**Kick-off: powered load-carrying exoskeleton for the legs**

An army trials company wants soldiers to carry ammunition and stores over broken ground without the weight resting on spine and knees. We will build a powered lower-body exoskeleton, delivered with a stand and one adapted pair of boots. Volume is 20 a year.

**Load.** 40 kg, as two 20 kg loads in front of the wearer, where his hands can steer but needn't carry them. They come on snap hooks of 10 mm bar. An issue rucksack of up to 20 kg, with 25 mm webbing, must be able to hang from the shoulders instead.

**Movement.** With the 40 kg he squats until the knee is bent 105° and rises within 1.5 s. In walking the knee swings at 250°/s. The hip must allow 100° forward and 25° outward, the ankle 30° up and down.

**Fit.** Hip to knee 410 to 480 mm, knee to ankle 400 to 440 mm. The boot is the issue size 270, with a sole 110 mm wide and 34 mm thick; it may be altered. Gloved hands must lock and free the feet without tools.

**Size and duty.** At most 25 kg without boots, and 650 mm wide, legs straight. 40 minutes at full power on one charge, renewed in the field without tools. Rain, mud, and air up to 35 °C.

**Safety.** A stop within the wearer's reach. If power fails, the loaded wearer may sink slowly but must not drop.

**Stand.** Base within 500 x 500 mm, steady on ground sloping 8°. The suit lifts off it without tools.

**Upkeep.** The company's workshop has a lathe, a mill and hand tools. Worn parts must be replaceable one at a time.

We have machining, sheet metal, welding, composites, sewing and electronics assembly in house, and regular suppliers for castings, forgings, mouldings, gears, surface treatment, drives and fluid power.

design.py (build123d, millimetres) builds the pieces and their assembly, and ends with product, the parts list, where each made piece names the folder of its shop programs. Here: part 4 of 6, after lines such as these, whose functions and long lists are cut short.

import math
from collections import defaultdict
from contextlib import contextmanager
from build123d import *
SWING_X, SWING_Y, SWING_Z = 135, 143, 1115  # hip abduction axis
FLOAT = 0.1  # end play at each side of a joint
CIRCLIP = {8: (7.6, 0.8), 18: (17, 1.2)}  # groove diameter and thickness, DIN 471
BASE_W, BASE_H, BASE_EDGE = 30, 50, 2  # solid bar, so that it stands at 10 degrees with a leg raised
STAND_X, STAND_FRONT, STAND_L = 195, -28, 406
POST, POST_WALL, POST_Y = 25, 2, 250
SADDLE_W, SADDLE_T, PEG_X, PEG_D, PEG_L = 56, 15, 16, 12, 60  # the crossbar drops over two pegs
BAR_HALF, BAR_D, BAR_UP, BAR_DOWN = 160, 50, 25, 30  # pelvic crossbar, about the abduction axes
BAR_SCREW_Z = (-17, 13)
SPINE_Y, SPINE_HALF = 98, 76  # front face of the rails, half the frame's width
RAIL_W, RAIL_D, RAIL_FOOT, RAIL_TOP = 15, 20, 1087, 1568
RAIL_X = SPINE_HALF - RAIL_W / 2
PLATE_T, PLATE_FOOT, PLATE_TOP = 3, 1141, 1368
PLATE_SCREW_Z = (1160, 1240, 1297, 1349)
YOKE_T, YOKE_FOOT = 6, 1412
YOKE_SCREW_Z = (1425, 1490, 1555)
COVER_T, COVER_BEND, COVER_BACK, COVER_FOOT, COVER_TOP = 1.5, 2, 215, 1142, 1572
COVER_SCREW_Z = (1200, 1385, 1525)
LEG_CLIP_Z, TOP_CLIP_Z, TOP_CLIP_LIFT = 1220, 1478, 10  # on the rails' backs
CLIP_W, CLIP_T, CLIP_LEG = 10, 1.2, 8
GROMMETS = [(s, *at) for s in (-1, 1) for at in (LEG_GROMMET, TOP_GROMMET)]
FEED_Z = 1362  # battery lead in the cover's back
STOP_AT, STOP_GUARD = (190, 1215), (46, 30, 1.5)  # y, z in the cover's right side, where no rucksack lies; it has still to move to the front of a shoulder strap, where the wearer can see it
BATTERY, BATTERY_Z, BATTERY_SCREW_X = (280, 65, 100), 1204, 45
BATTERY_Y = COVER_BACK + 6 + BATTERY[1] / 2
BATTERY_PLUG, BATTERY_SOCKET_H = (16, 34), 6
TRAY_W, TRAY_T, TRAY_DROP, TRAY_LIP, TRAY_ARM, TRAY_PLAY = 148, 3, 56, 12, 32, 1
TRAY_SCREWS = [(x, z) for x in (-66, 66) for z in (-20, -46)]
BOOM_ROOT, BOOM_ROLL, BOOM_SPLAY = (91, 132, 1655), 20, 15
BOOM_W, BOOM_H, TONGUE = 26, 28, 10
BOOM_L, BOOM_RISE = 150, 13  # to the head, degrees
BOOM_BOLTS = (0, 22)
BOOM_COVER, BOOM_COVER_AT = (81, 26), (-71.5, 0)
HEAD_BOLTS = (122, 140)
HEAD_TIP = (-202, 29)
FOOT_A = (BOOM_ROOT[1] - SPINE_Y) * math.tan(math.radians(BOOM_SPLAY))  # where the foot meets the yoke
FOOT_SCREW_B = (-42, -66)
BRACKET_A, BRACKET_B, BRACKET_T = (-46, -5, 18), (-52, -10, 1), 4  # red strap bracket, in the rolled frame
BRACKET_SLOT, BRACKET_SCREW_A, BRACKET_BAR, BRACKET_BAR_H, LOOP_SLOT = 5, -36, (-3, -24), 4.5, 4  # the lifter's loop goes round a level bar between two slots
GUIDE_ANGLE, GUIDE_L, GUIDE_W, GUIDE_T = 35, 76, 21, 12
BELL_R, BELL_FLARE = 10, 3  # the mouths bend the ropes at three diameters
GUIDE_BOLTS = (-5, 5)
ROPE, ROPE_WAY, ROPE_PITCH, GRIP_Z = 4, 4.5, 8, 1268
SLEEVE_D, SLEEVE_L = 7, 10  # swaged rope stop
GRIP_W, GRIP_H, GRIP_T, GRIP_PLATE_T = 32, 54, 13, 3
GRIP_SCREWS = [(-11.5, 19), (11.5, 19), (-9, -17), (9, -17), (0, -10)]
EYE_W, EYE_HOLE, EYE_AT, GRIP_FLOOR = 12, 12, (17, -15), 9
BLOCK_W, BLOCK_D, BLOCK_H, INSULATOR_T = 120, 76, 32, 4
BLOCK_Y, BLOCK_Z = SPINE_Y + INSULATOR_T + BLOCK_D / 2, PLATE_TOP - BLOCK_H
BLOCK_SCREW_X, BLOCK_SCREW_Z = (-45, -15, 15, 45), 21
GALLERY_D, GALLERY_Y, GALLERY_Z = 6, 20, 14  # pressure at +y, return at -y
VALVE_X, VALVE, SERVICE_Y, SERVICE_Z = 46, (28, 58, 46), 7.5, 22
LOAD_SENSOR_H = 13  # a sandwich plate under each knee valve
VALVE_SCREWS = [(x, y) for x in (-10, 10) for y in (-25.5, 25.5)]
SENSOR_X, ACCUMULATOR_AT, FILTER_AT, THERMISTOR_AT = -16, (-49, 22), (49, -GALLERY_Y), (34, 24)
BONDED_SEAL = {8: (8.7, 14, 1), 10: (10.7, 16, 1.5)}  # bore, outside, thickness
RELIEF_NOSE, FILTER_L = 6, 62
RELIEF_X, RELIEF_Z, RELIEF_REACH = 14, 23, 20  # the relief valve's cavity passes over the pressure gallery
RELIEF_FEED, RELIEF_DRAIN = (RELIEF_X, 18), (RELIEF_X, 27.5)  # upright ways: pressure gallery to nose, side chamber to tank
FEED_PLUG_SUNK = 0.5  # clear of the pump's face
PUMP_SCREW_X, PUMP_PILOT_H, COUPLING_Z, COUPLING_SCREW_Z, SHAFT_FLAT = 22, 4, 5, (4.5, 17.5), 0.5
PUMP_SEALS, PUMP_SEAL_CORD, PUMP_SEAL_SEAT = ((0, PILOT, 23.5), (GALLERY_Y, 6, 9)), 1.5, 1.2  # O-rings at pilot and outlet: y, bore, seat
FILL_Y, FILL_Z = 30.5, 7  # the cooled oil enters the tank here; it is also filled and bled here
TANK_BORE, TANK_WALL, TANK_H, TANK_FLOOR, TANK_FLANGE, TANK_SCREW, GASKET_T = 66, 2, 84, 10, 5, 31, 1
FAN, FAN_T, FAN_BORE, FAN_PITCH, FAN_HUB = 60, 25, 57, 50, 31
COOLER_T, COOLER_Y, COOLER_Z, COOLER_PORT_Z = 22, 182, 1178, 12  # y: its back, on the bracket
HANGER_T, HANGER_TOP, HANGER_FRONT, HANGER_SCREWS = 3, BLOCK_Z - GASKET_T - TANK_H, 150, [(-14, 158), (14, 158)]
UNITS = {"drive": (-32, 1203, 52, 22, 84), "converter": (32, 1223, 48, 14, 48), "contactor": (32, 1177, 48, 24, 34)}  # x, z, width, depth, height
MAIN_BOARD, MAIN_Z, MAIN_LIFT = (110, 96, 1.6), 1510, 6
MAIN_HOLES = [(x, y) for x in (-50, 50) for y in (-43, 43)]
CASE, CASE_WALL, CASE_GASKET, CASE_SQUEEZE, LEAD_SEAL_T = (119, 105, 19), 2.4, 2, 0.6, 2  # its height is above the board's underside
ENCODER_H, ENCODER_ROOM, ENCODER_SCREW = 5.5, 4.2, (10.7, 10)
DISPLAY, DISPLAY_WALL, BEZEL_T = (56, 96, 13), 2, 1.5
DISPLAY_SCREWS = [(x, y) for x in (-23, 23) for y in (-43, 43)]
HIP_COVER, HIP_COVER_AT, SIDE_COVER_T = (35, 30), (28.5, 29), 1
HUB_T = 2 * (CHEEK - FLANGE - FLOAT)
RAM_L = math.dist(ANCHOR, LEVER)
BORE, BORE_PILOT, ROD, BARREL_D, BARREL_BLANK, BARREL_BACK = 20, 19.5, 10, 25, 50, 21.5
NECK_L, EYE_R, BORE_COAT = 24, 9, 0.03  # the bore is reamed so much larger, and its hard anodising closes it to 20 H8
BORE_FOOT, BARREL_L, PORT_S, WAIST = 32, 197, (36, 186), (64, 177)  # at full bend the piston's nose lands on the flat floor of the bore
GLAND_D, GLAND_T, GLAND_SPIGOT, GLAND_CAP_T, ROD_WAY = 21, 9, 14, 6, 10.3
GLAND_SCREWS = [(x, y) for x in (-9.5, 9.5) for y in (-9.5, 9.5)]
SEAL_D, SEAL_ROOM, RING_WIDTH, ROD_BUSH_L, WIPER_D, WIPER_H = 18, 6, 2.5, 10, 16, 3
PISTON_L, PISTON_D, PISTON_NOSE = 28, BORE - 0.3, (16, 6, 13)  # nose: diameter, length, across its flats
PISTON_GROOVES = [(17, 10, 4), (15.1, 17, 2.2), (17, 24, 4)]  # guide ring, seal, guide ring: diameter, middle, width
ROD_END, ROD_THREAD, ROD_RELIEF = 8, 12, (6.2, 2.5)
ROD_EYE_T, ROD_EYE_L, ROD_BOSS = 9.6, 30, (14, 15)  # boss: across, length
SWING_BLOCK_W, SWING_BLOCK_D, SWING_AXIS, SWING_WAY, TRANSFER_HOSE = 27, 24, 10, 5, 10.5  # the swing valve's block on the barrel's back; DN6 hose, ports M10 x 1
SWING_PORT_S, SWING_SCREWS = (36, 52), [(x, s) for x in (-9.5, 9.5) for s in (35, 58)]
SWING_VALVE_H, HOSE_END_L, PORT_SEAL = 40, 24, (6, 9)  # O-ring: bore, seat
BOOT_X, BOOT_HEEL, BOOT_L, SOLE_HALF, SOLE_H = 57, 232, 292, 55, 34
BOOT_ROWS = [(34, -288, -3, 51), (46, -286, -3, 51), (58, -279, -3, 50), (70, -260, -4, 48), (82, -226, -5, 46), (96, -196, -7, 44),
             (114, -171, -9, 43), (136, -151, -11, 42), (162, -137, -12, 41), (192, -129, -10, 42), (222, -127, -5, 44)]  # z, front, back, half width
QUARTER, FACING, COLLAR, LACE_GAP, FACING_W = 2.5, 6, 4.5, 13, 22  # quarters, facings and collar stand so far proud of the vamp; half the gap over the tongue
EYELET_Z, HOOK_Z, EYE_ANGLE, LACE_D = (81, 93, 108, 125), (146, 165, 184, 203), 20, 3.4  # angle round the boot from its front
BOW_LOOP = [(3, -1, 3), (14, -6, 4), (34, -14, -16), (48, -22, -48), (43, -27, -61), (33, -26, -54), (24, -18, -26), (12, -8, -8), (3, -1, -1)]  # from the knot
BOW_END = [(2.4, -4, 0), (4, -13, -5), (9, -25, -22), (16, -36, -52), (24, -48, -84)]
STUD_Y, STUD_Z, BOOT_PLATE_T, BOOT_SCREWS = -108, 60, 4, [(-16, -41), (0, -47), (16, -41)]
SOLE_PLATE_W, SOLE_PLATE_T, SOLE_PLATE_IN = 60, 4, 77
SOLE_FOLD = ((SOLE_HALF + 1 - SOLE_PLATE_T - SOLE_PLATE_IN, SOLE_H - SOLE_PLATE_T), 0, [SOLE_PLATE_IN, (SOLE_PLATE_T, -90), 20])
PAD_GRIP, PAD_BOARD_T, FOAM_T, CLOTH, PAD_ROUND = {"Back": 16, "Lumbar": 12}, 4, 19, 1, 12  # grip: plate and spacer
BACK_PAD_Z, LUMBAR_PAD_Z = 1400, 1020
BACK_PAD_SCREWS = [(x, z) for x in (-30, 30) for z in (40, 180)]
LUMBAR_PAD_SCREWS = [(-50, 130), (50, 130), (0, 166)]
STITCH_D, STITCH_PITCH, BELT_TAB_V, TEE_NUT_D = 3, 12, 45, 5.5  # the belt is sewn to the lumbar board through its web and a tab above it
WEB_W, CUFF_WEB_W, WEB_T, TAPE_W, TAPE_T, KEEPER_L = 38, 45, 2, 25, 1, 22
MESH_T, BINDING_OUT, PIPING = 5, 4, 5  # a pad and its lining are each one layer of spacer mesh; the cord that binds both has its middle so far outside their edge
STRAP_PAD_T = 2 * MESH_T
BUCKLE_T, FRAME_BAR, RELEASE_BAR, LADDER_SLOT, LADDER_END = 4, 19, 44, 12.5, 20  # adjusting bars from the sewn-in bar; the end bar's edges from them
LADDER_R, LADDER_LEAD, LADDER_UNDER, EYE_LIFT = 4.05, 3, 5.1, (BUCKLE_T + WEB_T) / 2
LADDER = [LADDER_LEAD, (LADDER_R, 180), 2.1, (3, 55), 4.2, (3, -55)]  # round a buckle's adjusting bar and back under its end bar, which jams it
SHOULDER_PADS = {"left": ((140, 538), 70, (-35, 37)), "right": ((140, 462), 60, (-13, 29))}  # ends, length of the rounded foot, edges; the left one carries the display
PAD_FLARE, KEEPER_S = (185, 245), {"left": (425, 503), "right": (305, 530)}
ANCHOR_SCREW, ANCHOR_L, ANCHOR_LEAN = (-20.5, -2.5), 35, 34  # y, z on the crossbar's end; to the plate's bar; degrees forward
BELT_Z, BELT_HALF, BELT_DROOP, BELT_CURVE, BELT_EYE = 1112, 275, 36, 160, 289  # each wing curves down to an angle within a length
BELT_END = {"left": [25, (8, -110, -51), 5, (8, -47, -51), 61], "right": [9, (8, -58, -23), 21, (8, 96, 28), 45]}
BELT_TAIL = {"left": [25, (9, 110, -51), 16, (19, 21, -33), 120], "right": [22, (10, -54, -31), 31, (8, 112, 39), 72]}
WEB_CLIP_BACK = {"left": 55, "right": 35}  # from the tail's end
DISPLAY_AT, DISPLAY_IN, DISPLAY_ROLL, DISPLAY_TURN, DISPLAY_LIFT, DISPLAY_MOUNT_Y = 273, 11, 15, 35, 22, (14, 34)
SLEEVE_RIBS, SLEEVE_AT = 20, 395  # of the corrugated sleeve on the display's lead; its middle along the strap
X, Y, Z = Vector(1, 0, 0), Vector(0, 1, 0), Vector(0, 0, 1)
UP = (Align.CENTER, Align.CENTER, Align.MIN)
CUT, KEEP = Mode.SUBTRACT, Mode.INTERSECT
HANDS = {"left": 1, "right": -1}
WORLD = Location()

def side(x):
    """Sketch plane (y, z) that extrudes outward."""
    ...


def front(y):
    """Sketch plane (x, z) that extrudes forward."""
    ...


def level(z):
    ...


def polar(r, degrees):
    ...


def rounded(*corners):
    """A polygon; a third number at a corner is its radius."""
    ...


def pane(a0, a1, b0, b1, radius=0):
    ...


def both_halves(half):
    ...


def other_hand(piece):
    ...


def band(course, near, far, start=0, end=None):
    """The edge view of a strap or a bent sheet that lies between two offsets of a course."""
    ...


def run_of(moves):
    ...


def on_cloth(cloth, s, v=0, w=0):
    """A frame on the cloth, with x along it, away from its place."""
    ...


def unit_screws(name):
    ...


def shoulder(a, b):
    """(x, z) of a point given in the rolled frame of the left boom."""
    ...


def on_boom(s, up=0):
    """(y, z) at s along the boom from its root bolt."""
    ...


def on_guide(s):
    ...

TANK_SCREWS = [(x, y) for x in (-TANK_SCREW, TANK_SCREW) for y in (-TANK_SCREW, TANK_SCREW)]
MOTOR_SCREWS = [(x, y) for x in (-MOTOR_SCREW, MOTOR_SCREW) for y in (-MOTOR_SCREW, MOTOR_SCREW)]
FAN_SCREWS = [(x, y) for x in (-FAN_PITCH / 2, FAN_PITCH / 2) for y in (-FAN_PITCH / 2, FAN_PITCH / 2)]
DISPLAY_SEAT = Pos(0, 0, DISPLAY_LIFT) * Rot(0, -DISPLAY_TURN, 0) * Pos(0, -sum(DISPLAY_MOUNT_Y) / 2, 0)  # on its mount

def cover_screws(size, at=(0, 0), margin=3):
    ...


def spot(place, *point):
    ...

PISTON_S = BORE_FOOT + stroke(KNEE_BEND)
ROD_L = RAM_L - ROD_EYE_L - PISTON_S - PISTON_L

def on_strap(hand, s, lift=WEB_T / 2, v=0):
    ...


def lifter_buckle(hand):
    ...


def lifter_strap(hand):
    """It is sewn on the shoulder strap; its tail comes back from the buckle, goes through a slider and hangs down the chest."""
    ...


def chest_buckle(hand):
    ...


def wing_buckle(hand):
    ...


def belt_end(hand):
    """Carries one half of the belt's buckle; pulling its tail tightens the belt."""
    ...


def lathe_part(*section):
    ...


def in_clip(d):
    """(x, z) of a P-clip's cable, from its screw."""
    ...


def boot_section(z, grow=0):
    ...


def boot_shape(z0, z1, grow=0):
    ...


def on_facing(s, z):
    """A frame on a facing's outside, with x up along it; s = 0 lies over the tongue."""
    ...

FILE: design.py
def make_boot_upper():
    top = BOOT_ROWS[-1][0]
    layer = lambda grow: Pos(0, 0, grow / 2) * boot_shape(SOLE_H - 4, top + 2, grow)
    gap = rounded(*both_halves([(LACE_GAP + 14, 66), (LACE_GAP, 78), (LACE_GAP, top - 22, 20), (LACE_GAP + 12, top + 1)]))
    with BuildPart() as upper:
        add(boot_shape(SOLE_H, top))  # vamp and tongue
        with BuildPart():  # quarters
            add(layer(QUARTER))
            with BuildSketch(side(-70)):
                add(rounded((10, SOLE_H), (10, top - 2), (-260, top - 2), (-260, 69), (-175, 67, 25), (-135, SOLE_H)))
            extrude(amount=140, mode=KEEP)
            extrude(front(-90) * gap, amount=200, mode=CUT)
        with BuildPart():  # facings
            add(layer(FACING))
            with BuildSketch(front(-90)):
                add([pane(s * (LACE_GAP + 1), s * (LACE_GAP + FACING_W), 77, top - 8, 3) for s in (-1, 1)])
            extrude(amount=200, mode=KEEP)
        with BuildPart():  # heel counter and padded collar
            add(layer(COLLAR))
            with BuildSketch(side(-70)):
                add(rounded((10, SOLE_H), (10, 112), (-40, 104, 30), (-72, SOLE_H)))
                add(rounded((10, top - 1), (-98, top - 1), (-84, top - 26, 14), (10, top - 30)))
            extrude(amount=140, mode=KEEP)
        add(boot_shape(SOLE_H - 4, top + 4, -3), mode=CUT)
        with BuildSketch(side(-70)):  # the tongue stands free of the collar
            add(rounded((-114, top + 1), (-107, top - 9, 2), (-100, top + 1)))
        extrude(amount=140, mode=CUT)
    return upper.part


def make_boot_eyelet():
    return lathe_part((2, -1), (4.5, -1), (4.5, 0.4), (3.7, 1.2), (2.6, 1.2), (2, 0.6))


def make_boot_hook():
    """Riveted through the facing; it opens along y, away from the tongue."""
    with BuildPart() as hook:
        Cylinder(3.5, 1)
        with Locations((0, -2.4, 0)):
            Box(1.6, 1.2, 5.6, align=UP)
        with BuildSketch(level(5.2)):
            add(rounded(*both_halves([(1.6, -3.2, 0.6), (3.8, 6, 2.8)])))
        extrude(amount=1.2)
    return hook.part


def make_boot_sole_left():
    with BuildPart() as sole:
        with BuildSketch():
            add(rounded(*both_halves([(SOLE_HALF - 2, -BOOT_L, 42), (SOLE_HALF, -200, 300), (SOLE_HALF, -70, 200), (SOLE_HALF - 5, 0, 40)])))
        extrude(amount=SOLE_H)
        with BuildSketch(side(-SOLE_HALF - 1)):  # arch, toe spring and tread
            add(rounded((-80, 0), (-82, 10), (-112, 10, 30), (-150, 0)))
            add(rounded((-BOOT_L - 1, 0), (-250, 0), (-BOOT_L - 1, 9)))
            add([pane(y, y + 6, 0, 5) for y in (-238, -218, -198, -178, -62, -42, -22)])
        extrude(amount=2 * SOLE_HALF + 2, mode=CUT)
        with BuildSketch(front(STUD_Y + SOLE_PLATE_W / 2 + FLOAT)):  # slot for the sole plate
            add(band(SOLE_FOLD, 0, 2 * SOLE_PLATE_T))
        extrude(amount=SOLE_PLATE_W + 2 * FLOAT, mode=CUT)
    return sole.part


def make_boot_sole_right():
    return other_hand(make_boot_sole_left())


def make_boot_insole():
    with BuildPart() as insole:
        extrude(Face(boot_section(SOLE_H, -5)), amount=4, dir=Z)
    return insole.part


def make_boot_lace():
    rows = (*EYELET_Z, *HOOK_Z)
    eye = lambda s, z: spot(on_facing(s, z), *((0, -2.5 * s, 3.4) if z in HOOK_Z else (0, 0, 2.8)))
    ridge = lambda s, z: spot(on_facing(0, z), 0, 0, 1.2 + s)
    cord = lambda a, b, r: Solid.make_cylinder(r, (b - a).length + 2, Plane(a - (b - a).normalized(), z_dir=b - a))
    knot = ridge(4, rows[-1] + 12)
    crossings = [(eye(s, low), ridge(s, (low + high) / 2), eye(-s, high)) for low, high in zip(rows, rows[1:]) for s in (-1, 1)]
    crossings += [(eye(1, rows[0]), ridge(0, rows[0]), eye(-1, rows[0])), (eye(1, rows[-1]), knot, eye(-1, rows[-1]))]
    with BuildPart() as lace:
        add([length for a, b, c in crossings for length in (cord(a, b, LACE_D / 2 + 0.1), cord(b, c, LACE_D / 2 - 0.1))], clean=False)
        add(cord(knot - X * 4.5, knot + X * 4.5, 6), clean=False)
        for s in (-1, 1):
            for points in (BOW_LOOP, BOW_END):
                path = Edge.make_spline([knot + Vector(s * x, y, z) for x, y, z in points])
                add(Solid.sweep(Face(Wire.make_circle(LACE_D / 2 - 0.1, Plane(path @ 0, z_dir=path % 0))), path), clean=False)
    return lace.part


# ---------------------------------------------------------------- where each copy goes, in the order of assembly

places, bodies, order = defaultdict(list), defaultdict(list), [[]]
joins, joints, stops, loops, springs, bends, drives, cables, flows = ([] for _ in range(9))


def facing(frame, point, axis, x_dir=None):
    return frame * Plane(point, x_dir=x_dir, z_dir=axis).location


def put(piece, spots, body="frame", way=None, travel=30, join=(), **how):
    """One step of the assembly. Without a way, the copies come in along their own z axis. Returns their names."""
    names, spots = [], spots if isinstance(spots, list) else [spots]
    for place in spots:
        places[piece].append(place)
        names.append(f"{piece}-{len(places[piece])}")
        bodies[body].append(names[-1])
        if join:
            joins.append([names[-1], *join])
    order[-1].append({"put": names, **(how or {"from": Plane(spots[0]).z_dir if way is None else way, "travel": travel})})
    return names[0] if len(names) == 1 else names


def together(count):
    """The last steps are one: the parts of a bought unit."""
    last = [order[-1].pop() for _ in range(count)]
    order[-1].append({**last[-1], "put": [name for step in reversed(last) for name in step["put"]]})


@contextmanager
def aside(name, way, travel):
    order.append([])
    yield
    steps = order.pop()
    order[-1] += [{"group": name, "steps": steps}, {"put": ["@" + name], "from": way, "travel": travel}]


def screws(kind, d, length, spots, body="frame"):
    """Those without a lock nut go in with medium threadlocker."""
    return put(f"{kind} screw M{d}x{length}", spots, body, travel=length + 3)


def dowel(d, length, spots, body, seat):
    return put(f"Dowel {d}x{length}", spots, body, travel=length + 12, join=(seat, "press"))


def bush(d, length, place, body, seat, **how):
    # A wrapped bush is sold oversize; it is drawn at the size that its seat gives it
    return put(f"Bush {d}x{length}", place, body, travel=length + 2, join=(seat, "press"), **how)


def cable_clip(d, place, body="frame", lift=0):
    """Returns a frame in the clip's loop, with y along the cable."""
    if lift:
        put(f"Spacer M4x{lift}", place, body)
    put(f"P-clip {d}", place * Pos(0, 0, lift), body)
    screws("Cap", 4, 20 if lift else 8, place * Pos(0, 0, lift + 2 * CLIP_T), body)
    return place * Pos(in_clip(d)[0], 0, lift + in_clip(d)[1])


def sealed(piece, thread, place):
    """A fitting that is tightened on a bonded seal."""
    put(f"Bonded seal M{thread}", place, travel=5)
    return put(piece, place * Pos(0, 0, BONDED_SEAL[thread][2]), travel=35 if piece == "Relief valve" else 12)


def fit_cover(piece, size, place, body="frame"):
    put(piece, place, body, travel=8)
    screws("Button", 2.5, 5, [place * Pos(x, y, SIDE_COVER_T) for x, y in cover_screws(size)], body)


def pivot(pin, d, grip, place, body):
    name = put(pin, place, body, travel=grip + 6)
    put(f"Circlip {d}", place * Pos(0, 0, -grip - FLOAT - CIRCLIP[d][1] - 0.05), body, -Plane(place).z_dir, 6, join=(name, "snap"))


def hinge(name, on, moves, at, axis, span=None, stop=None, kind="hinge", **more):
    joints.append({"name": name, "type": kind, "on": on, "moves": moves, "at": at, "axis": axis, **({"range": list(span)} if span else {}), **more})
    for end, pair in zip(span, stop if isinstance(stop[0], (list, tuple)) else (stop, stop)) if stop else ():
        stops.append({"joint": name, "at": end, "between": list(pair)})


def cable(d, finish, *way):
    """way: a body's name, then the points on it; a point may come with its heading."""
    stations, body = [], None
    for item in way:
        if isinstance(item, str):
            body = item
        else:
            stations.append((body, Vector(item[0]), Vector(item[1])) if len(item if isinstance(item, tuple) else "xyz") == 2 else (body, Vector(item), None))
    through = []
    for k, (body, at, heading) in enumerate(stations):
        before, after = stations[max(k - 1, 0)][1], stations[min(k + 1, len(stations) - 1)][1]
        mean = sum(((b - a).normalized() for a, b in ((before, at), (at, after)) if (b - a).length), Vector())
        through.append([body, at, (heading or mean).normalized()])
    cables.append({"d": d, "finish": finish, "through": through})


def build_stand():
    saddle_z = SWING_Z - BAR_DOWN - SADDLE_T
    tie = put("Stand tie", facing(WORLD, (BASE_W / 2 - STAND_X, POST_Y, BASE_H / 2), X, Y), way=Z)
    for s in (-1, 1):  # MIG fillets
        rail = put("Stand rail", facing(WORLD, (s * STAND_X, STAND_FRONT, BASE_H / 2), Y, X), way=X * s, join=(tie, "weld"))
        put("Rail plug", Pos(s * STAND_X, POST_Y, BASE_H), travel=10, join=(rail, "press"))
    post = put("Stand post", Pos(0, POST_Y, BASE_H), join=(tie, "weld"))
    saddle = put("Stand saddle", Pos(0, SWING_Y, saddle_z), join=(post, "weld"))
    dowel(PEG_D, PEG_L, [Pos(x, SWING_Y, saddle_z) for x in (-PEG_X, PEG_X)], "frame", saddle)
    bar = put("Crossbar", Pos(0, SWING_Y, SWING_Z), travel=PEG_L, join=(saddle, "rests"))
    return bar


BLOCK = Pos(0, BLOCK_Y, BLOCK_Z)
MAIN = facing(WORLD, (0, SPINE_Y + MAIN_LIFT, MAIN_Z), Y, -X)
COOLER = facing(WORLD, (0, COOLER_Y, COOLER_Z), Y, -X)
KNEE_PORTS = {hand: [facing(BLOCK, (s * BLOCK_W / 2, y, SERVICE_Z), X * s, -Z) for y in (-SERVICE_Y, SERVICE_Y)] for hand, s in HANDS.items()}
COOLER_PORTS = [facing(COOLER, (-s * FAN / 2, COOLER_PORT_Z, -COOLER_T / 2), X * -s, (0, 1, -lean)) for s, lean in ((1, 0.7), (-1, 0))]
TANK_PORT = facing(BLOCK, (0, BLOCK_D / 2, FILL_Z), Y, (-1, 0, -2))
STOP_BUTTON = facing(WORLD, (-SPINE_HALF - COVER_T - STOP_GUARD[2], *STOP_AT), -X, Y)
BATTERY_LEAD = (0, BATTERY_Y, BATTERY_Z + BATTERY[2] + BATTERY_SOCKET_H + 0.75 * BATTERY_PLUG[1])


def build_power_unit():
    under = lambda x, y, drop=0: facing(BLOCK, (x, y, -drop), -Z, X)
    with aside("power unit", Y, 60):
        put("Valve block", BLOCK)
        for s in (-1, 1):
            put("Gallery plug", [facing(BLOCK, (s * BLOCK_W / 2, y, GALLERY_Z), X * s) for y in (-GALLERY_Y, GALLERY_Y)], travel=10)
        put("Gallery plug", under(*RELIEF_FEED, -FEED_PLUG_SUNK), travel=10)
        sealed("Oil filter", 8, under(*FILTER_AT))
        sealed("Accumulator", 8, under(*ACCUMULATOR_AT))
        sealed("Relief valve", 10, facing(BLOCK, (RELIEF_X, BLOCK_D / 2, RELIEF_Z), Y))
        sealed("Pressure sensor", 10, facing(BLOCK, (SENSOR_X, BLOCK_D / 2, GALLERY_Z), Y))
        put("Oil thermistor", facing(BLOCK, (THERMISTOR_AT[0], BLOCK_D / 2, THERMISTOR_AT[1]), Y), travel=8)
        for piece, (y, _, _) in zip(("Pilot seal", "Outlet seal"), PUMP_SEALS):
            put(piece, BLOCK * Pos(0, y, PUMP_SEAL_SEAT / 2), way=-Z, travel=8)
        grub = lambda k, shaft: put("Set screw", facing(BLOCK, (0, shaft / 2 - SHAFT_FLAT + 4, COUPLING_Z + COUPLING_SCREW_Z[k]), Y), "pump shaft", travel=35)
        with aside("pump", -Z, 35):
            put("Pump body", BLOCK)
            put("Pump shaft", BLOCK, "pump shaft")
            together(2)
            put("Coupling", BLOCK * Pos(0, 0, COUPLING_Z), "pump shaft")
            grub(0, 6)
        screws("Cap", 4, 14, [under(s * PUMP_SCREW_X, 0, 7) for s in (-1, 1)])
        case = put("Motor case", BLOCK * Pos(0, 0, BLOCK_H))
        rotor = put("Motor rotor", BLOCK * Pos(0, 0, BLOCK_H), "pump shaft")
        together(2)
        grub(1, 8)
        screws("Cap", 4, 12, [BLOCK * Pos(x, y, BLOCK_H + 5) for x, y in MOTOR_SCREWS])
        put("Tank gasket", BLOCK * Pos(0, 0, -GASKET_T), way=-Z, travel=50)
        with aside("tank", -Z, 50):
            put("Tank", BLOCK * Pos(0, 0, -GASKET_T))
            put("Bladder", BLOCK * Pos(0, 0, TANK_FLOOR - GASKET_T - TANK_H), travel=85)
        screws("Cap", 4, 14, [under(x, y, GASKET_T + TANK_FLANGE) for x, y in TANK_SCREWS])
        for s in (-1, 1):
            for piece, z in (("Load sensor", 0), ("Knee valve", LOAD_SENSOR_H)):
                put(piece, BLOCK * Pos(s * VALVE_X, 0, BLOCK_H + z))
            screws("Cap", 3, 25, [BLOCK * Pos(s * VALVE_X + x, y, BLOCK_H + LOAD_SENSOR_H + 6) for x, y in VALVE_SCREWS])
        put("Cooler bracket", WORLD, way=-Z, travel=10)
        screws("Cap", 4, 8, [facing(WORLD, (x, y, HANGER_TOP - HANGER_T), -Z) for x, y in HANGER_SCREWS])
        put("Oil cooler", COOLER, way=-Y)
        fan = put("Fan frame", COOLER * Pos(0, 0, HANGER_T)), put("Fan rotor", COOLER * Pos(0, 0, HANGER_T), "fan")
        together(2)
        screws("Button", 4, 35, [COOLER * Pos(x, y, HANGER_T + FAN_T) for x, y in FAN_SCREWS])
        for banjo in (*KNEE_PORTS["left"], *KNEE_PORTS["right"], *COOLER_PORTS, TANK_PORT):
            put("Banjo", banjo, travel=8)
        put("Insulator", Pos(0, SPINE_Y, BLOCK_Z), way=-Y, travel=10)
    screws("Button", 4, 14, [facing(WORLD, (x, SPINE_Y - PLATE_T, BLOCK_Z + BLOCK_SCREW_Z), -Y) for x in BLOCK_SCREW_X])
    hinge("fan", "frame", "fan", COOLER.position, Y)
    drives.append({"joint": "fan", "by": list(fan), "rated": 0.002, "peak": 0.004, "speed": 27000})
    hinge("pump", "frame", "pump shaft", BLOCK.position, Z)
    drives.append({"joint": "pump", "by": [case, rotor], "rated": 0.97, "peak": 2.4, "speed": 26100})  # 440 W at 4350 rpm; 9 MPa asks 1.8 N m in stance
    flows.append({"of": "oil", "bar": 90, "in": spot(BLOCK, 0, GALLERY_Y, -2), "out": spot(BLOCK, *RELIEF_FEED, RELIEF_Z), "bore": 3})  # pump's outlet to the relief valve's nose
    flows.append({"of": "oil", "bar": 3, "in": spot(BLOCK, *RELIEF_DRAIN, RELIEF_Z - RELIEF_NOSE), "out": spot(BLOCK, *RELIEF_DRAIN, -2), "bore": 3})  # its side to the tank


@contextmanager
def on_board(name, plate, foot, spots):
    """A pad is built on its board, and screwed on from behind through a plate of that thickness."""
    frame, lift = facing(WORLD, (0, SPINE_Y - PAD_GRIP[name], foot), -Y, X), PAD_GRIP[name] - plate
    put(f"Spacer M4x{lift}", [frame * Pos(x, z, -lift) for x, z in spots])
    with aside(f"{name.lower()} pad", -Y, 40):
        yield frame, put(f"{name} board", frame)
    screws("Cap", 4, PAD_GRIP[name] + PAD_BOARD_T, [facing(WORLD, (x, SPINE_Y, foot + z), Y) for x, z in spots])


def threaded(piece, *sewn_to, place=WORLD):
    """Webbing that is led through its buckles. Each eye is lapped and sewn shut, so the bar in it is captive."""
    name = put(piece, place, in_place="threaded")
    joins.extend([name, other, "sew"] for other in sewn_to)
    return name


def build_pads():
    with on_board("Back", YOKE_T, BACK_PAD_Z, BACK_PAD_SCREWS) as (frame, board):
        put("Back foam", frame, join=(board, "glue"))
        cover = put("Back cover", frame, join=(board, "glue"))
        put("Back piping", frame, join=(cover, "sew"), in_place="wound")
    with on_board("Lumbar", PLATE_T, LUMBAR_PAD_Z, LUMBAR_PAD_SCREWS) as (frame, board):
        put("Tee nut", [frame * Pos(x, z, PAD_BOARD_T) for x, z in LUMBAR_PAD_SCREWS], travel=8, join=(board, "press"))
        tab = put("Strap keeper", frame * Pos(0, BELT_Z + BELT_TAB_V - LUMBAR_PAD_Z, PAD_BOARD_T), join=(board, "sew"))
        pad = put("Belt pad", WORLD, way=-Y, join=(tab, "sew"))
        put("Belt lining", WORLD, way=Vector(0.05, -0.2, -1), join=(pad, "sew"))
        put("Belt binding", WORLD, join=(pad, "sew"), in_place="wound")
        buckles = {hand: put("Frame buckle", wing_buckle(hand)) for hand in HANDS}
        threaded("Belt web", board, pad)
    return cover, buckles

def build_boom(hand):
    s = HANDS[hand]
    rolled = Pos(s * BOOM_ROOT[0], *BOOM_ROOT[1:]) * Rot(0, s * BOOM_ROLL, 0)
    frame, face = rolled * Rot(0, 0, s * BOOM_SPLAY), SPINE_Y - YOKE_T - BOOM_ROOT[1]
    put(f"Boom foot {hand}", frame, way=Y)
    put("Strap bracket", rolled * Pos(0, face - BRACKET_T / 2) * Rot(0, 0, 90 - 90 * s), way=-Y)
    screws("Button", 6, 20, facing(rolled, (s * FOOT_A, face - BRACKET_T, FOOT_SCREW_B[0]), -Y))
    screws("Button", 6, 16, facing(rolled, (s * FOOT_A, face, FOOT_SCREW_B[1]), -Y))
    screws("Button", 6, 10, facing(rolled, (s * BRACKET_SCREW_A, face - BRACKET_T, FOOT_SCREW_B[0]), -Y))

    def bolts(d, length, spots):
        screws("Button", d, length, [facing(frame, (-s * BOOM_W / 2, y, z), X * -s) for y, z in spots])
        put(f"Lock nut M{d}", [facing(frame, (s * BOOM_W / 2, y, z), X * s) for y, z in spots], travel=12)

    up = Plane(frame * Rot(-BOOM_RISE, 0, 0)).z_dir
    with aside(f"{hand} boom", up, 40):
        put("Boom", frame * Rot(-BOOM_RISE, 0, 0))
        for way in (-1, 1):
            fit_cover("Boom cover", BOOM_COVER, facing(frame * Rot(-BOOM_RISE, 0, 0), (way * BOOM_W / 2, *BOOM_COVER_AT), X * way, Y))
    bolts(6, 35, [on_boom(b) for b in BOOM_BOLTS])
    put("Boom head", frame, way=up, travel=40)
    bolts(5, 35, [on_boom(b) for b in HEAD_BOLTS])
    guide = frame * Pos(0, *HEAD_TIP) * Rot(-GUIDE_ANGLE, 0, 0)
    put("Rope guide", guide, way=-Plane(guide).z_dir, travel=40)
    bolts(4, 35, [on_guide(b) for b in GUIDE_BOLTS])
    xs, down = (-ROPE_PITCH / 2, ROPE_PITCH / 2), -Plane(guide).z_dir
    put("Rope stop", [guide * Pos(x, 0, -42) for x in xs], way=-Plane(guide).y_dir)
    throat = spot(guide, 0, 0, BELL_R * math.sqrt(0.5) - GUIDE_L)
    hang = throat + (down - Z) * (BELL_R + ROPE / 2) * math.tan(math.radians(down.get_angle(-Z) / 2))
    grip, body = Pos(hang.X, hang.Y, GRIP_Z) * Rot(0, 0, -50) * Pos(0, -SLEEVE_D / 2 - 0.2), f"{hand} grip"
    with aside(body, -Z, 30):
        put("Rope grip", grip, body)
        put("Rope stop", [grip * Pos(x, SLEEVE_D / 2 + 0.2, 10 - SLEEVE_L) for x in xs], body, -Plane(grip).y_dir)
        put("Grip plate", grip, body, -Plane(grip).y_dir)
        screws("Button", 3, 8, [facing(grip, (x, -GRIP_PLATE_T, z), -Y) for x, z in GRIP_SCREWS], body)
    for x in xs:
        cable(ROPE, "grey nylon", "frame", (spot(guide, x, 0, -33), down), (throat + Plane(guide).x_dir * x, down), (hang + Plane(guide).x_dir * x, -Z),
              body, (spot(grip, x, SLEEVE_D / 2 + 0.2, GRIP_H / 2 + 5), -Z), (spot(grip, x, SLEEVE_D / 2 + 0.2, 1), -Z))
    hinge(f"{hand} rope", "frame", body, hang, Z, kind="ball", span=(-12, 12), slack=True)  # the grip swings freely on its two ropes
    return spot(grip, 0, EYE_AT[0], EYE_AT[1] - EYE_HOLE / 2)


def build_harness(back_cover, wing_buckles):
    straps, bindings = {}, {}
    for hand, s in HANDS.items():
        pad = put(f"Shoulder pad {hand}", WORLD, way=-Y)
        put(f"Pad lining {hand}", WORLD, way=Y, travel=12, join=(pad, "sew"))
        bindings[hand] = put(f"Pad binding {hand}", WORLD, join=(pad, "sew"), in_place="wound")
        put("Frame buckle" if hand == "left" else "Release buckle", chest_buckle(hand))
        strap = straps[hand] = threaded(f"Shoulder strap {hand}", back_cover, pad)
        for at in KEEPER_S[hand]:
            put("Strap keeper", on_strap(hand, at), travel=10, join=(strap, "sew"))
        threaded("Lifter loop", put("Lifter buckle", lifter_buckle(hand), travel=10), place=Pos(s * shoulder(*BRACKET_BAR)[0], 0, 0))
        lifter = lifter_strap(hand)[0]
        rise, fall = lifter[1][-1][-4:-2]
        put("Slider", on_cloth(lifter, -(rise[1] + fall[0]) / 2, 0, WEB_T / 2 + 3) * Rot(180, 0, 0), travel=10)
        threaded(f"Lifter strap {hand}", strap)
        seat = facing(WORLD, (s * (BAR_HALF + BUCKLE_T), SWING_Y + ANCHOR_SCREW[0], SWING_Z + ANCHOR_SCREW[1]), X * s, (0, *polar(1, ANCHOR_LEAN - 90)))
        put("Anchor plate", seat * Pos(-ANCHOR_L, 0, -BUCKLE_T / 2), travel=8)
        screws("Cap", 4, 12, seat)
        threaded(f"Side strap {hand}")
        put("Buckle socket" if hand == "left" else "Buckle tongue", on_cloth(belt_end(hand)[0], run_of(BELT_END[hand]), 0, EYE_LIFT), travel=10)
        end = threaded(f"Belt end {hand}")
        clip = on_cloth(belt_end(hand)[0], WEB_CLIP_BACK[hand] - run_of(LADDER + BELT_TAIL[hand]))
        put("Web clip", clip, join=(end, "clamp"), travel=8)
    mount = on_strap("left", DISPLAY_AT, v=-DISPLAY_IN) * Rot(0, 0, 90 + DISPLAY_ROLL)
    put("Display mount", mount, travel=25, join=(straps["left"], "sew"))
    case = mount * DISPLAY_SEAT
    housing = put("Display case", case)
    put("Display grommet", facing(case, (0, -DISPLAY[1] / 2, DISPLAY[2] / 2 + 1), -Y), travel=8, join=(housing, "snap"))
    put("Tapping screw", [case * Pos(0, y, DISPLAY_WALL + 1) for y in DISPLAY_MOUNT_Y], travel=20)
    with aside("display front", Plane(case).z_dir, 20):
        bezel = put("Display bezel", case * Pos(0, 0, DISPLAY[2]))
        put("Screen", case * Pos(0, 0, DISPLAY[2]), way=-Plane(case).z_dir, join=(bezel, "glue"))
    screws("Button", 2.5, 6, [case * Pos(x, y, DISPLAY[2] + BEZEL_T) for x, y in DISPLAY_SCREWS])
    sleeve = on_strap("left", SLEEVE_AT, -WEB_T / 2 - STRAP_PAD_T / 2, SHOULDER_PADS["left"][2][1] + BINDING_OUT + STRAP_PAD_T + 1) * Rot(0, 0, 4) * Rot(0, 90, 0) * Pos(0, 0, -2 * SLEEVE_RIBS)
    put("Lead sleeve", sleeve, way=X, travel=10, join=(bindings["left"], "sew"))  # whipped to the pad's edge between its ribs
    return case, sleeve


def build_back():
    ahead = lambda x, y, z: facing(WORLD, (x, y, z), -Y, X)
    sides = (-RAIL_X, RAIL_X)
    put("Spine rail", [Pos(x, SPINE_Y, RAIL_FOOT) for x in sides], way=-Y)
    screws("Cap", 6, 30, [ahead(x, SPINE_Y, SWING_Z + z) for x in sides for z in BAR_SCREW_Z])
    put("Spine plate", Pos(0, SPINE_Y, PLATE_FOOT), way=-Y)
    screws("Button", 4, 10, [ahead(x, SPINE_Y - PLATE_T, z) for x in sides for z in PLATE_SCREW_Z])
    yoke = put("Shoulder yoke", Pos(0, SPINE_Y, YOKE_FOOT), way=-Y)
    screws("Button", 5, 16, [ahead(x, SPINE_Y - YOKE_T, z) for x in sides for z in YOKE_SCREW_Z])
    booms = {hand: build_boom(hand) for hand in HANDS}
    back_cover, wing_buckles = build_pads()
    for name, piece in (("drive", "Motor drive"), ("converter", "Converter"), ("contactor", "Contactor")):
        put(piece, facing(WORLD, (UNITS[name][0], SPINE_Y, UNITS[name][1]), Y, X))
        screws("Cap", 3, 6, [facing(WORLD, (x, SPINE_Y + 3, z), Y) for x, z in unit_screws(name)])
    build_power_unit()
    put("Spacer M3x6", [MAIN * Pos(x, y, -MAIN_LIFT) for x, y in MAIN_HOLES])
    put("Main board", MAIN)
    put("Case gasket", MAIN * Pos(0, 0, -MAIN_LIFT), join=(yoke, "glue"))
    with aside("board case", Y, 40):
        case = put("Board case", MAIN)
        put("Lead seal", MAIN * Pos(0, 0, CASE[2]), join=(case, "glue"))
    screws("Cap", 3, 30, [MAIN * Pos(x, y, CASE[2]) for x, y in MAIN_HOLES])
    on_rail = lambda s, d, z, lift=0: cable_clip(d, facing(WORLD, (s * RAIL_X, SPINE_Y + RAIL_D, z), Y, X * -s), lift=lift)
    clips = {**{hand: on_rail(s, 8, LEG_CLIP_Z) for hand, s in HANDS.items()}, "display": on_rail(1, 4, TOP_CLIP_Z, TOP_CLIP_LIFT), "service": on_rail(-1, 6, TOP_CLIP_Z, TOP_CLIP_LIFT)}
    with aside("pack cover", Y, 125):
        cover = put("Pack cover", Pos(0, COVER_BACK - COVER_T, COVER_FOOT))
        put("Clinch nut", [ahead(x, COVER_BACK - COVER_T, BATTERY_Z + z) for x, z in TRAY_SCREWS], join=(cover, "press"))
        for s, y, z in GROMMETS:  # these are threaded on their leads first, and pop into the keyholes as the cover goes on
            put("Grommet", facing(WORLD, (s * (SPINE_HALF + COVER_T), y, z), X * s), travel=8, join=(cover, "snap"))
        put("Grommet", facing(WORLD, (0, COVER_BACK, FEED_Z), Y), travel=8, join=(cover, "snap"))
        put("Edge trim", [Pos(x, COVER_BACK - COVER_T, COVER_FOOT) for x in (-VALVE_X, VALVE_X)], way=-Y, travel=110, join=(cover, "glue"))
        put("Stop button guard", STOP_BUTTON * Pos(0, 0, -STOP_GUARD[2]), travel=10)
        pair = put("Stop button", STOP_BUTTON, travel=45), put("Stop button head", STOP_BUTTON, "stop button", travel=45)
        together(2)
        put("Stop button nut", STOP_BUTTON * Pos(0, 0, 2 - COVER_T - STOP_GUARD[2]), way=X, travel=10)
        put("Stop button contacts", STOP_BUTTON, way=X, travel=10)
    hinge("stop button", "frame", "stop button", STOP_BUTTON.position, X, (0, 4), kind="slide", holds_by=list(pair))
    for s in (-1, 1):
        screws("Button", 4, 8, [facing(WORLD, (s * (SPINE_HALF + COVER_T), SPINE_Y + RAIL_D / 2, z), X * s) for z in COVER_SCREW_Z])
    put("Battery tray", Pos(0, COVER_BACK, BATTERY_Z), way=Y)
    screws("Button", 4, 8, [facing(WORLD, (x, COVER_BACK + TRAY_T, BATTERY_Z + z), Y) for x, z in TRAY_SCREWS])
    battery = put("Battery", Pos(0, BATTERY_Y, BATTERY_Z))
    put("Thumb screw", [facing(WORLD, (x, BATTERY_Y, BATTERY_Z - TRAY_T), -Z) for x in (-BATTERY_SCREW_X, BATTERY_SCREW_X)], travel=15)
    put("Battery plug", facing(WORLD, BATTERY_LEAD, -Z), way=Z, travel=12, join=(battery, "press"))  # a push-pull latch inside it holds it
    return back_cover, wing_buckles, booms, clips


def build_encoder(name, place, body):
    with aside(name, Plane(place).z_dir, 15):
        cover = put("Encoder cover", place, body)
        put("Encoder board", place * Pos(0, 0, ENCODER_ROOM) * Rot(0, 180, 0), body, join=(cover, "glue"))
    screws("Button", 2.5, 10, [place * Pos(s * ENCODER_SCREW[0], ENCODER_SCREW[1], ENCODER_H) for s in (-1, 1)], body)


def build_cylinder(hand, ram):
    s, down = HANDS[hand], Plane(ram).z_dir
    barrel, rod = f"{hand} barrel", f"{hand} rod"
    shoulder_s, gland = PISTON_S + PISTON_L, ram * Pos(0, 0, BARREL_L)
    tube = put("Barrel", ram, barrel)
    for way in (-1, 1):
        bush(8, 7.5, facing(ram, (way * HUB_T / 2, 0, 0), X * way), barrel, tube)
    with aside(f"{hand} piston and rod", down, 40):
        put("Piston rod", ram * Pos(0, 0, shoulder_s), rod)
        piston = put("Piston", ram * Pos(0, 0, PISTON_S), rod, -down, 15)  # piston and eye are screwed on with strong threadlocker
        low, middle, high = (ram * Pos(0, 0, PISTON_S + z) for _, z, _ in PISTON_GROOVES)
        put("Piston seal", middle, rod, -down, 20)
        put("Guide ring", [low, high], rod, in_place="wound")
    with aside(f"{hand} gland", down, ROD_L + ROD_THREAD + 5):
        housing = put("Gland", gland, barrel)
        put("Rod bush", gland * Pos(0, 0, -GLAND_SPIGOT), barrel, -down, ROD_BUSH_L + 2, join=(housing, "press"))
        put("Gland seal", gland * Pos(0, 0, -3 - RING_WIDTH / 2), barrel, -down, 12)
        put("Rod seal", gland * Pos(0, 0, GLAND_T) * Rot(180, 0, 0), barrel, down, 8, join=(housing, "press"))
    with aside(f"{hand} gland cap", down, ROD_L):
        cap = put("Gland cap", gland * Pos(0, 0, GLAND_T), barrel)
        put("Rod wiper", gland * Pos(0, 0, GLAND_T + GLAND_CAP_T - WIPER_H), barrel, travel=6, join=(cap, "press"))
    screws("Cap", 3, 25, [gland * Pos(x, y, GLAND_T + GLAND_CAP_T) for x, y in GLAND_SCREWS], barrel)
    eye = put("Rod eye", ram * Pos(0, 0, RAM_L), rod, travel=15)
    for way in (-1, 1):
        bush(8, 5.5, facing(ram, (way * ROD_EYE_T / 2, 0, RAM_L), X * way), rod, eye)
    block, back = ram * Pos(0, BARREL_BACK), Plane(ram).y_dir
    elbow = facing(block, (0, 0, PORT_S[1]), Y, -Z)
    put("Transfer banjo", elbow, barrel, travel=8)
    with aside(f"{hand} swing valve", back, 20):
        put("Swing block", block, barrel)
        put("Outlet seal", facing(block, (0, PUMP_SEAL_SEAT / 2, PORT_S[0]), -Y), barrel, travel=8)
        put("Swing valve", facing(block, (0, SWING_AXIS, NECK_L), -Z), barrel)
        put("Hose end", block * Pos(0, SWING_AXIS, WAIST[0]), barrel, travel=8)
    screws("Button", 3, 30, [facing(block, (x, SWING_BLOCK_D, at), Y) for x, at in SWING_SCREWS], barrel)
    cable(TRANSFER_HOSE, BLACK, barrel, (spot(block, 0, SWING_AXIS, WAIST[0] + HOSE_END_L), down), to_banjo(elbow, 10))
    banjos = [facing(block, (0, SWING_BLOCK_D, at), Y, (-s * lean, 0, 1)) for at, lean in zip(SWING_PORT_S, (0.9, 0.3))]
    put("Banjo", banjos, barrel, travel=8)
    tail = spot(block, 0, SWING_AXIS, WAIST[0] + HOSE_END_L - 2)
    for start, end, clear in ((spot(banjos[0], 20, 0, 5), spot(ram, 0, BORE / 2 - 1, BORE_FOOT + 20), 2.5), (spot(banjos[1], 20, 0, 5), tail, 2.5),
                              (spot(elbow, 26, 0, 6.5), spot(ram, 0, BORE / 2 - 1, shoulder_s + 0.5), 1)):  # on the rod's side the oil passes a ring gap of 100 mm2 round the gland's nose
        flows.append({"of": "oil", "bar": 90, "in": start, "out": end, "bore": clear})
    return tube, piston, banjos, facing(block, (0, SWING_AXIS, NECK_L - SWING_VALVE_H), -Z)
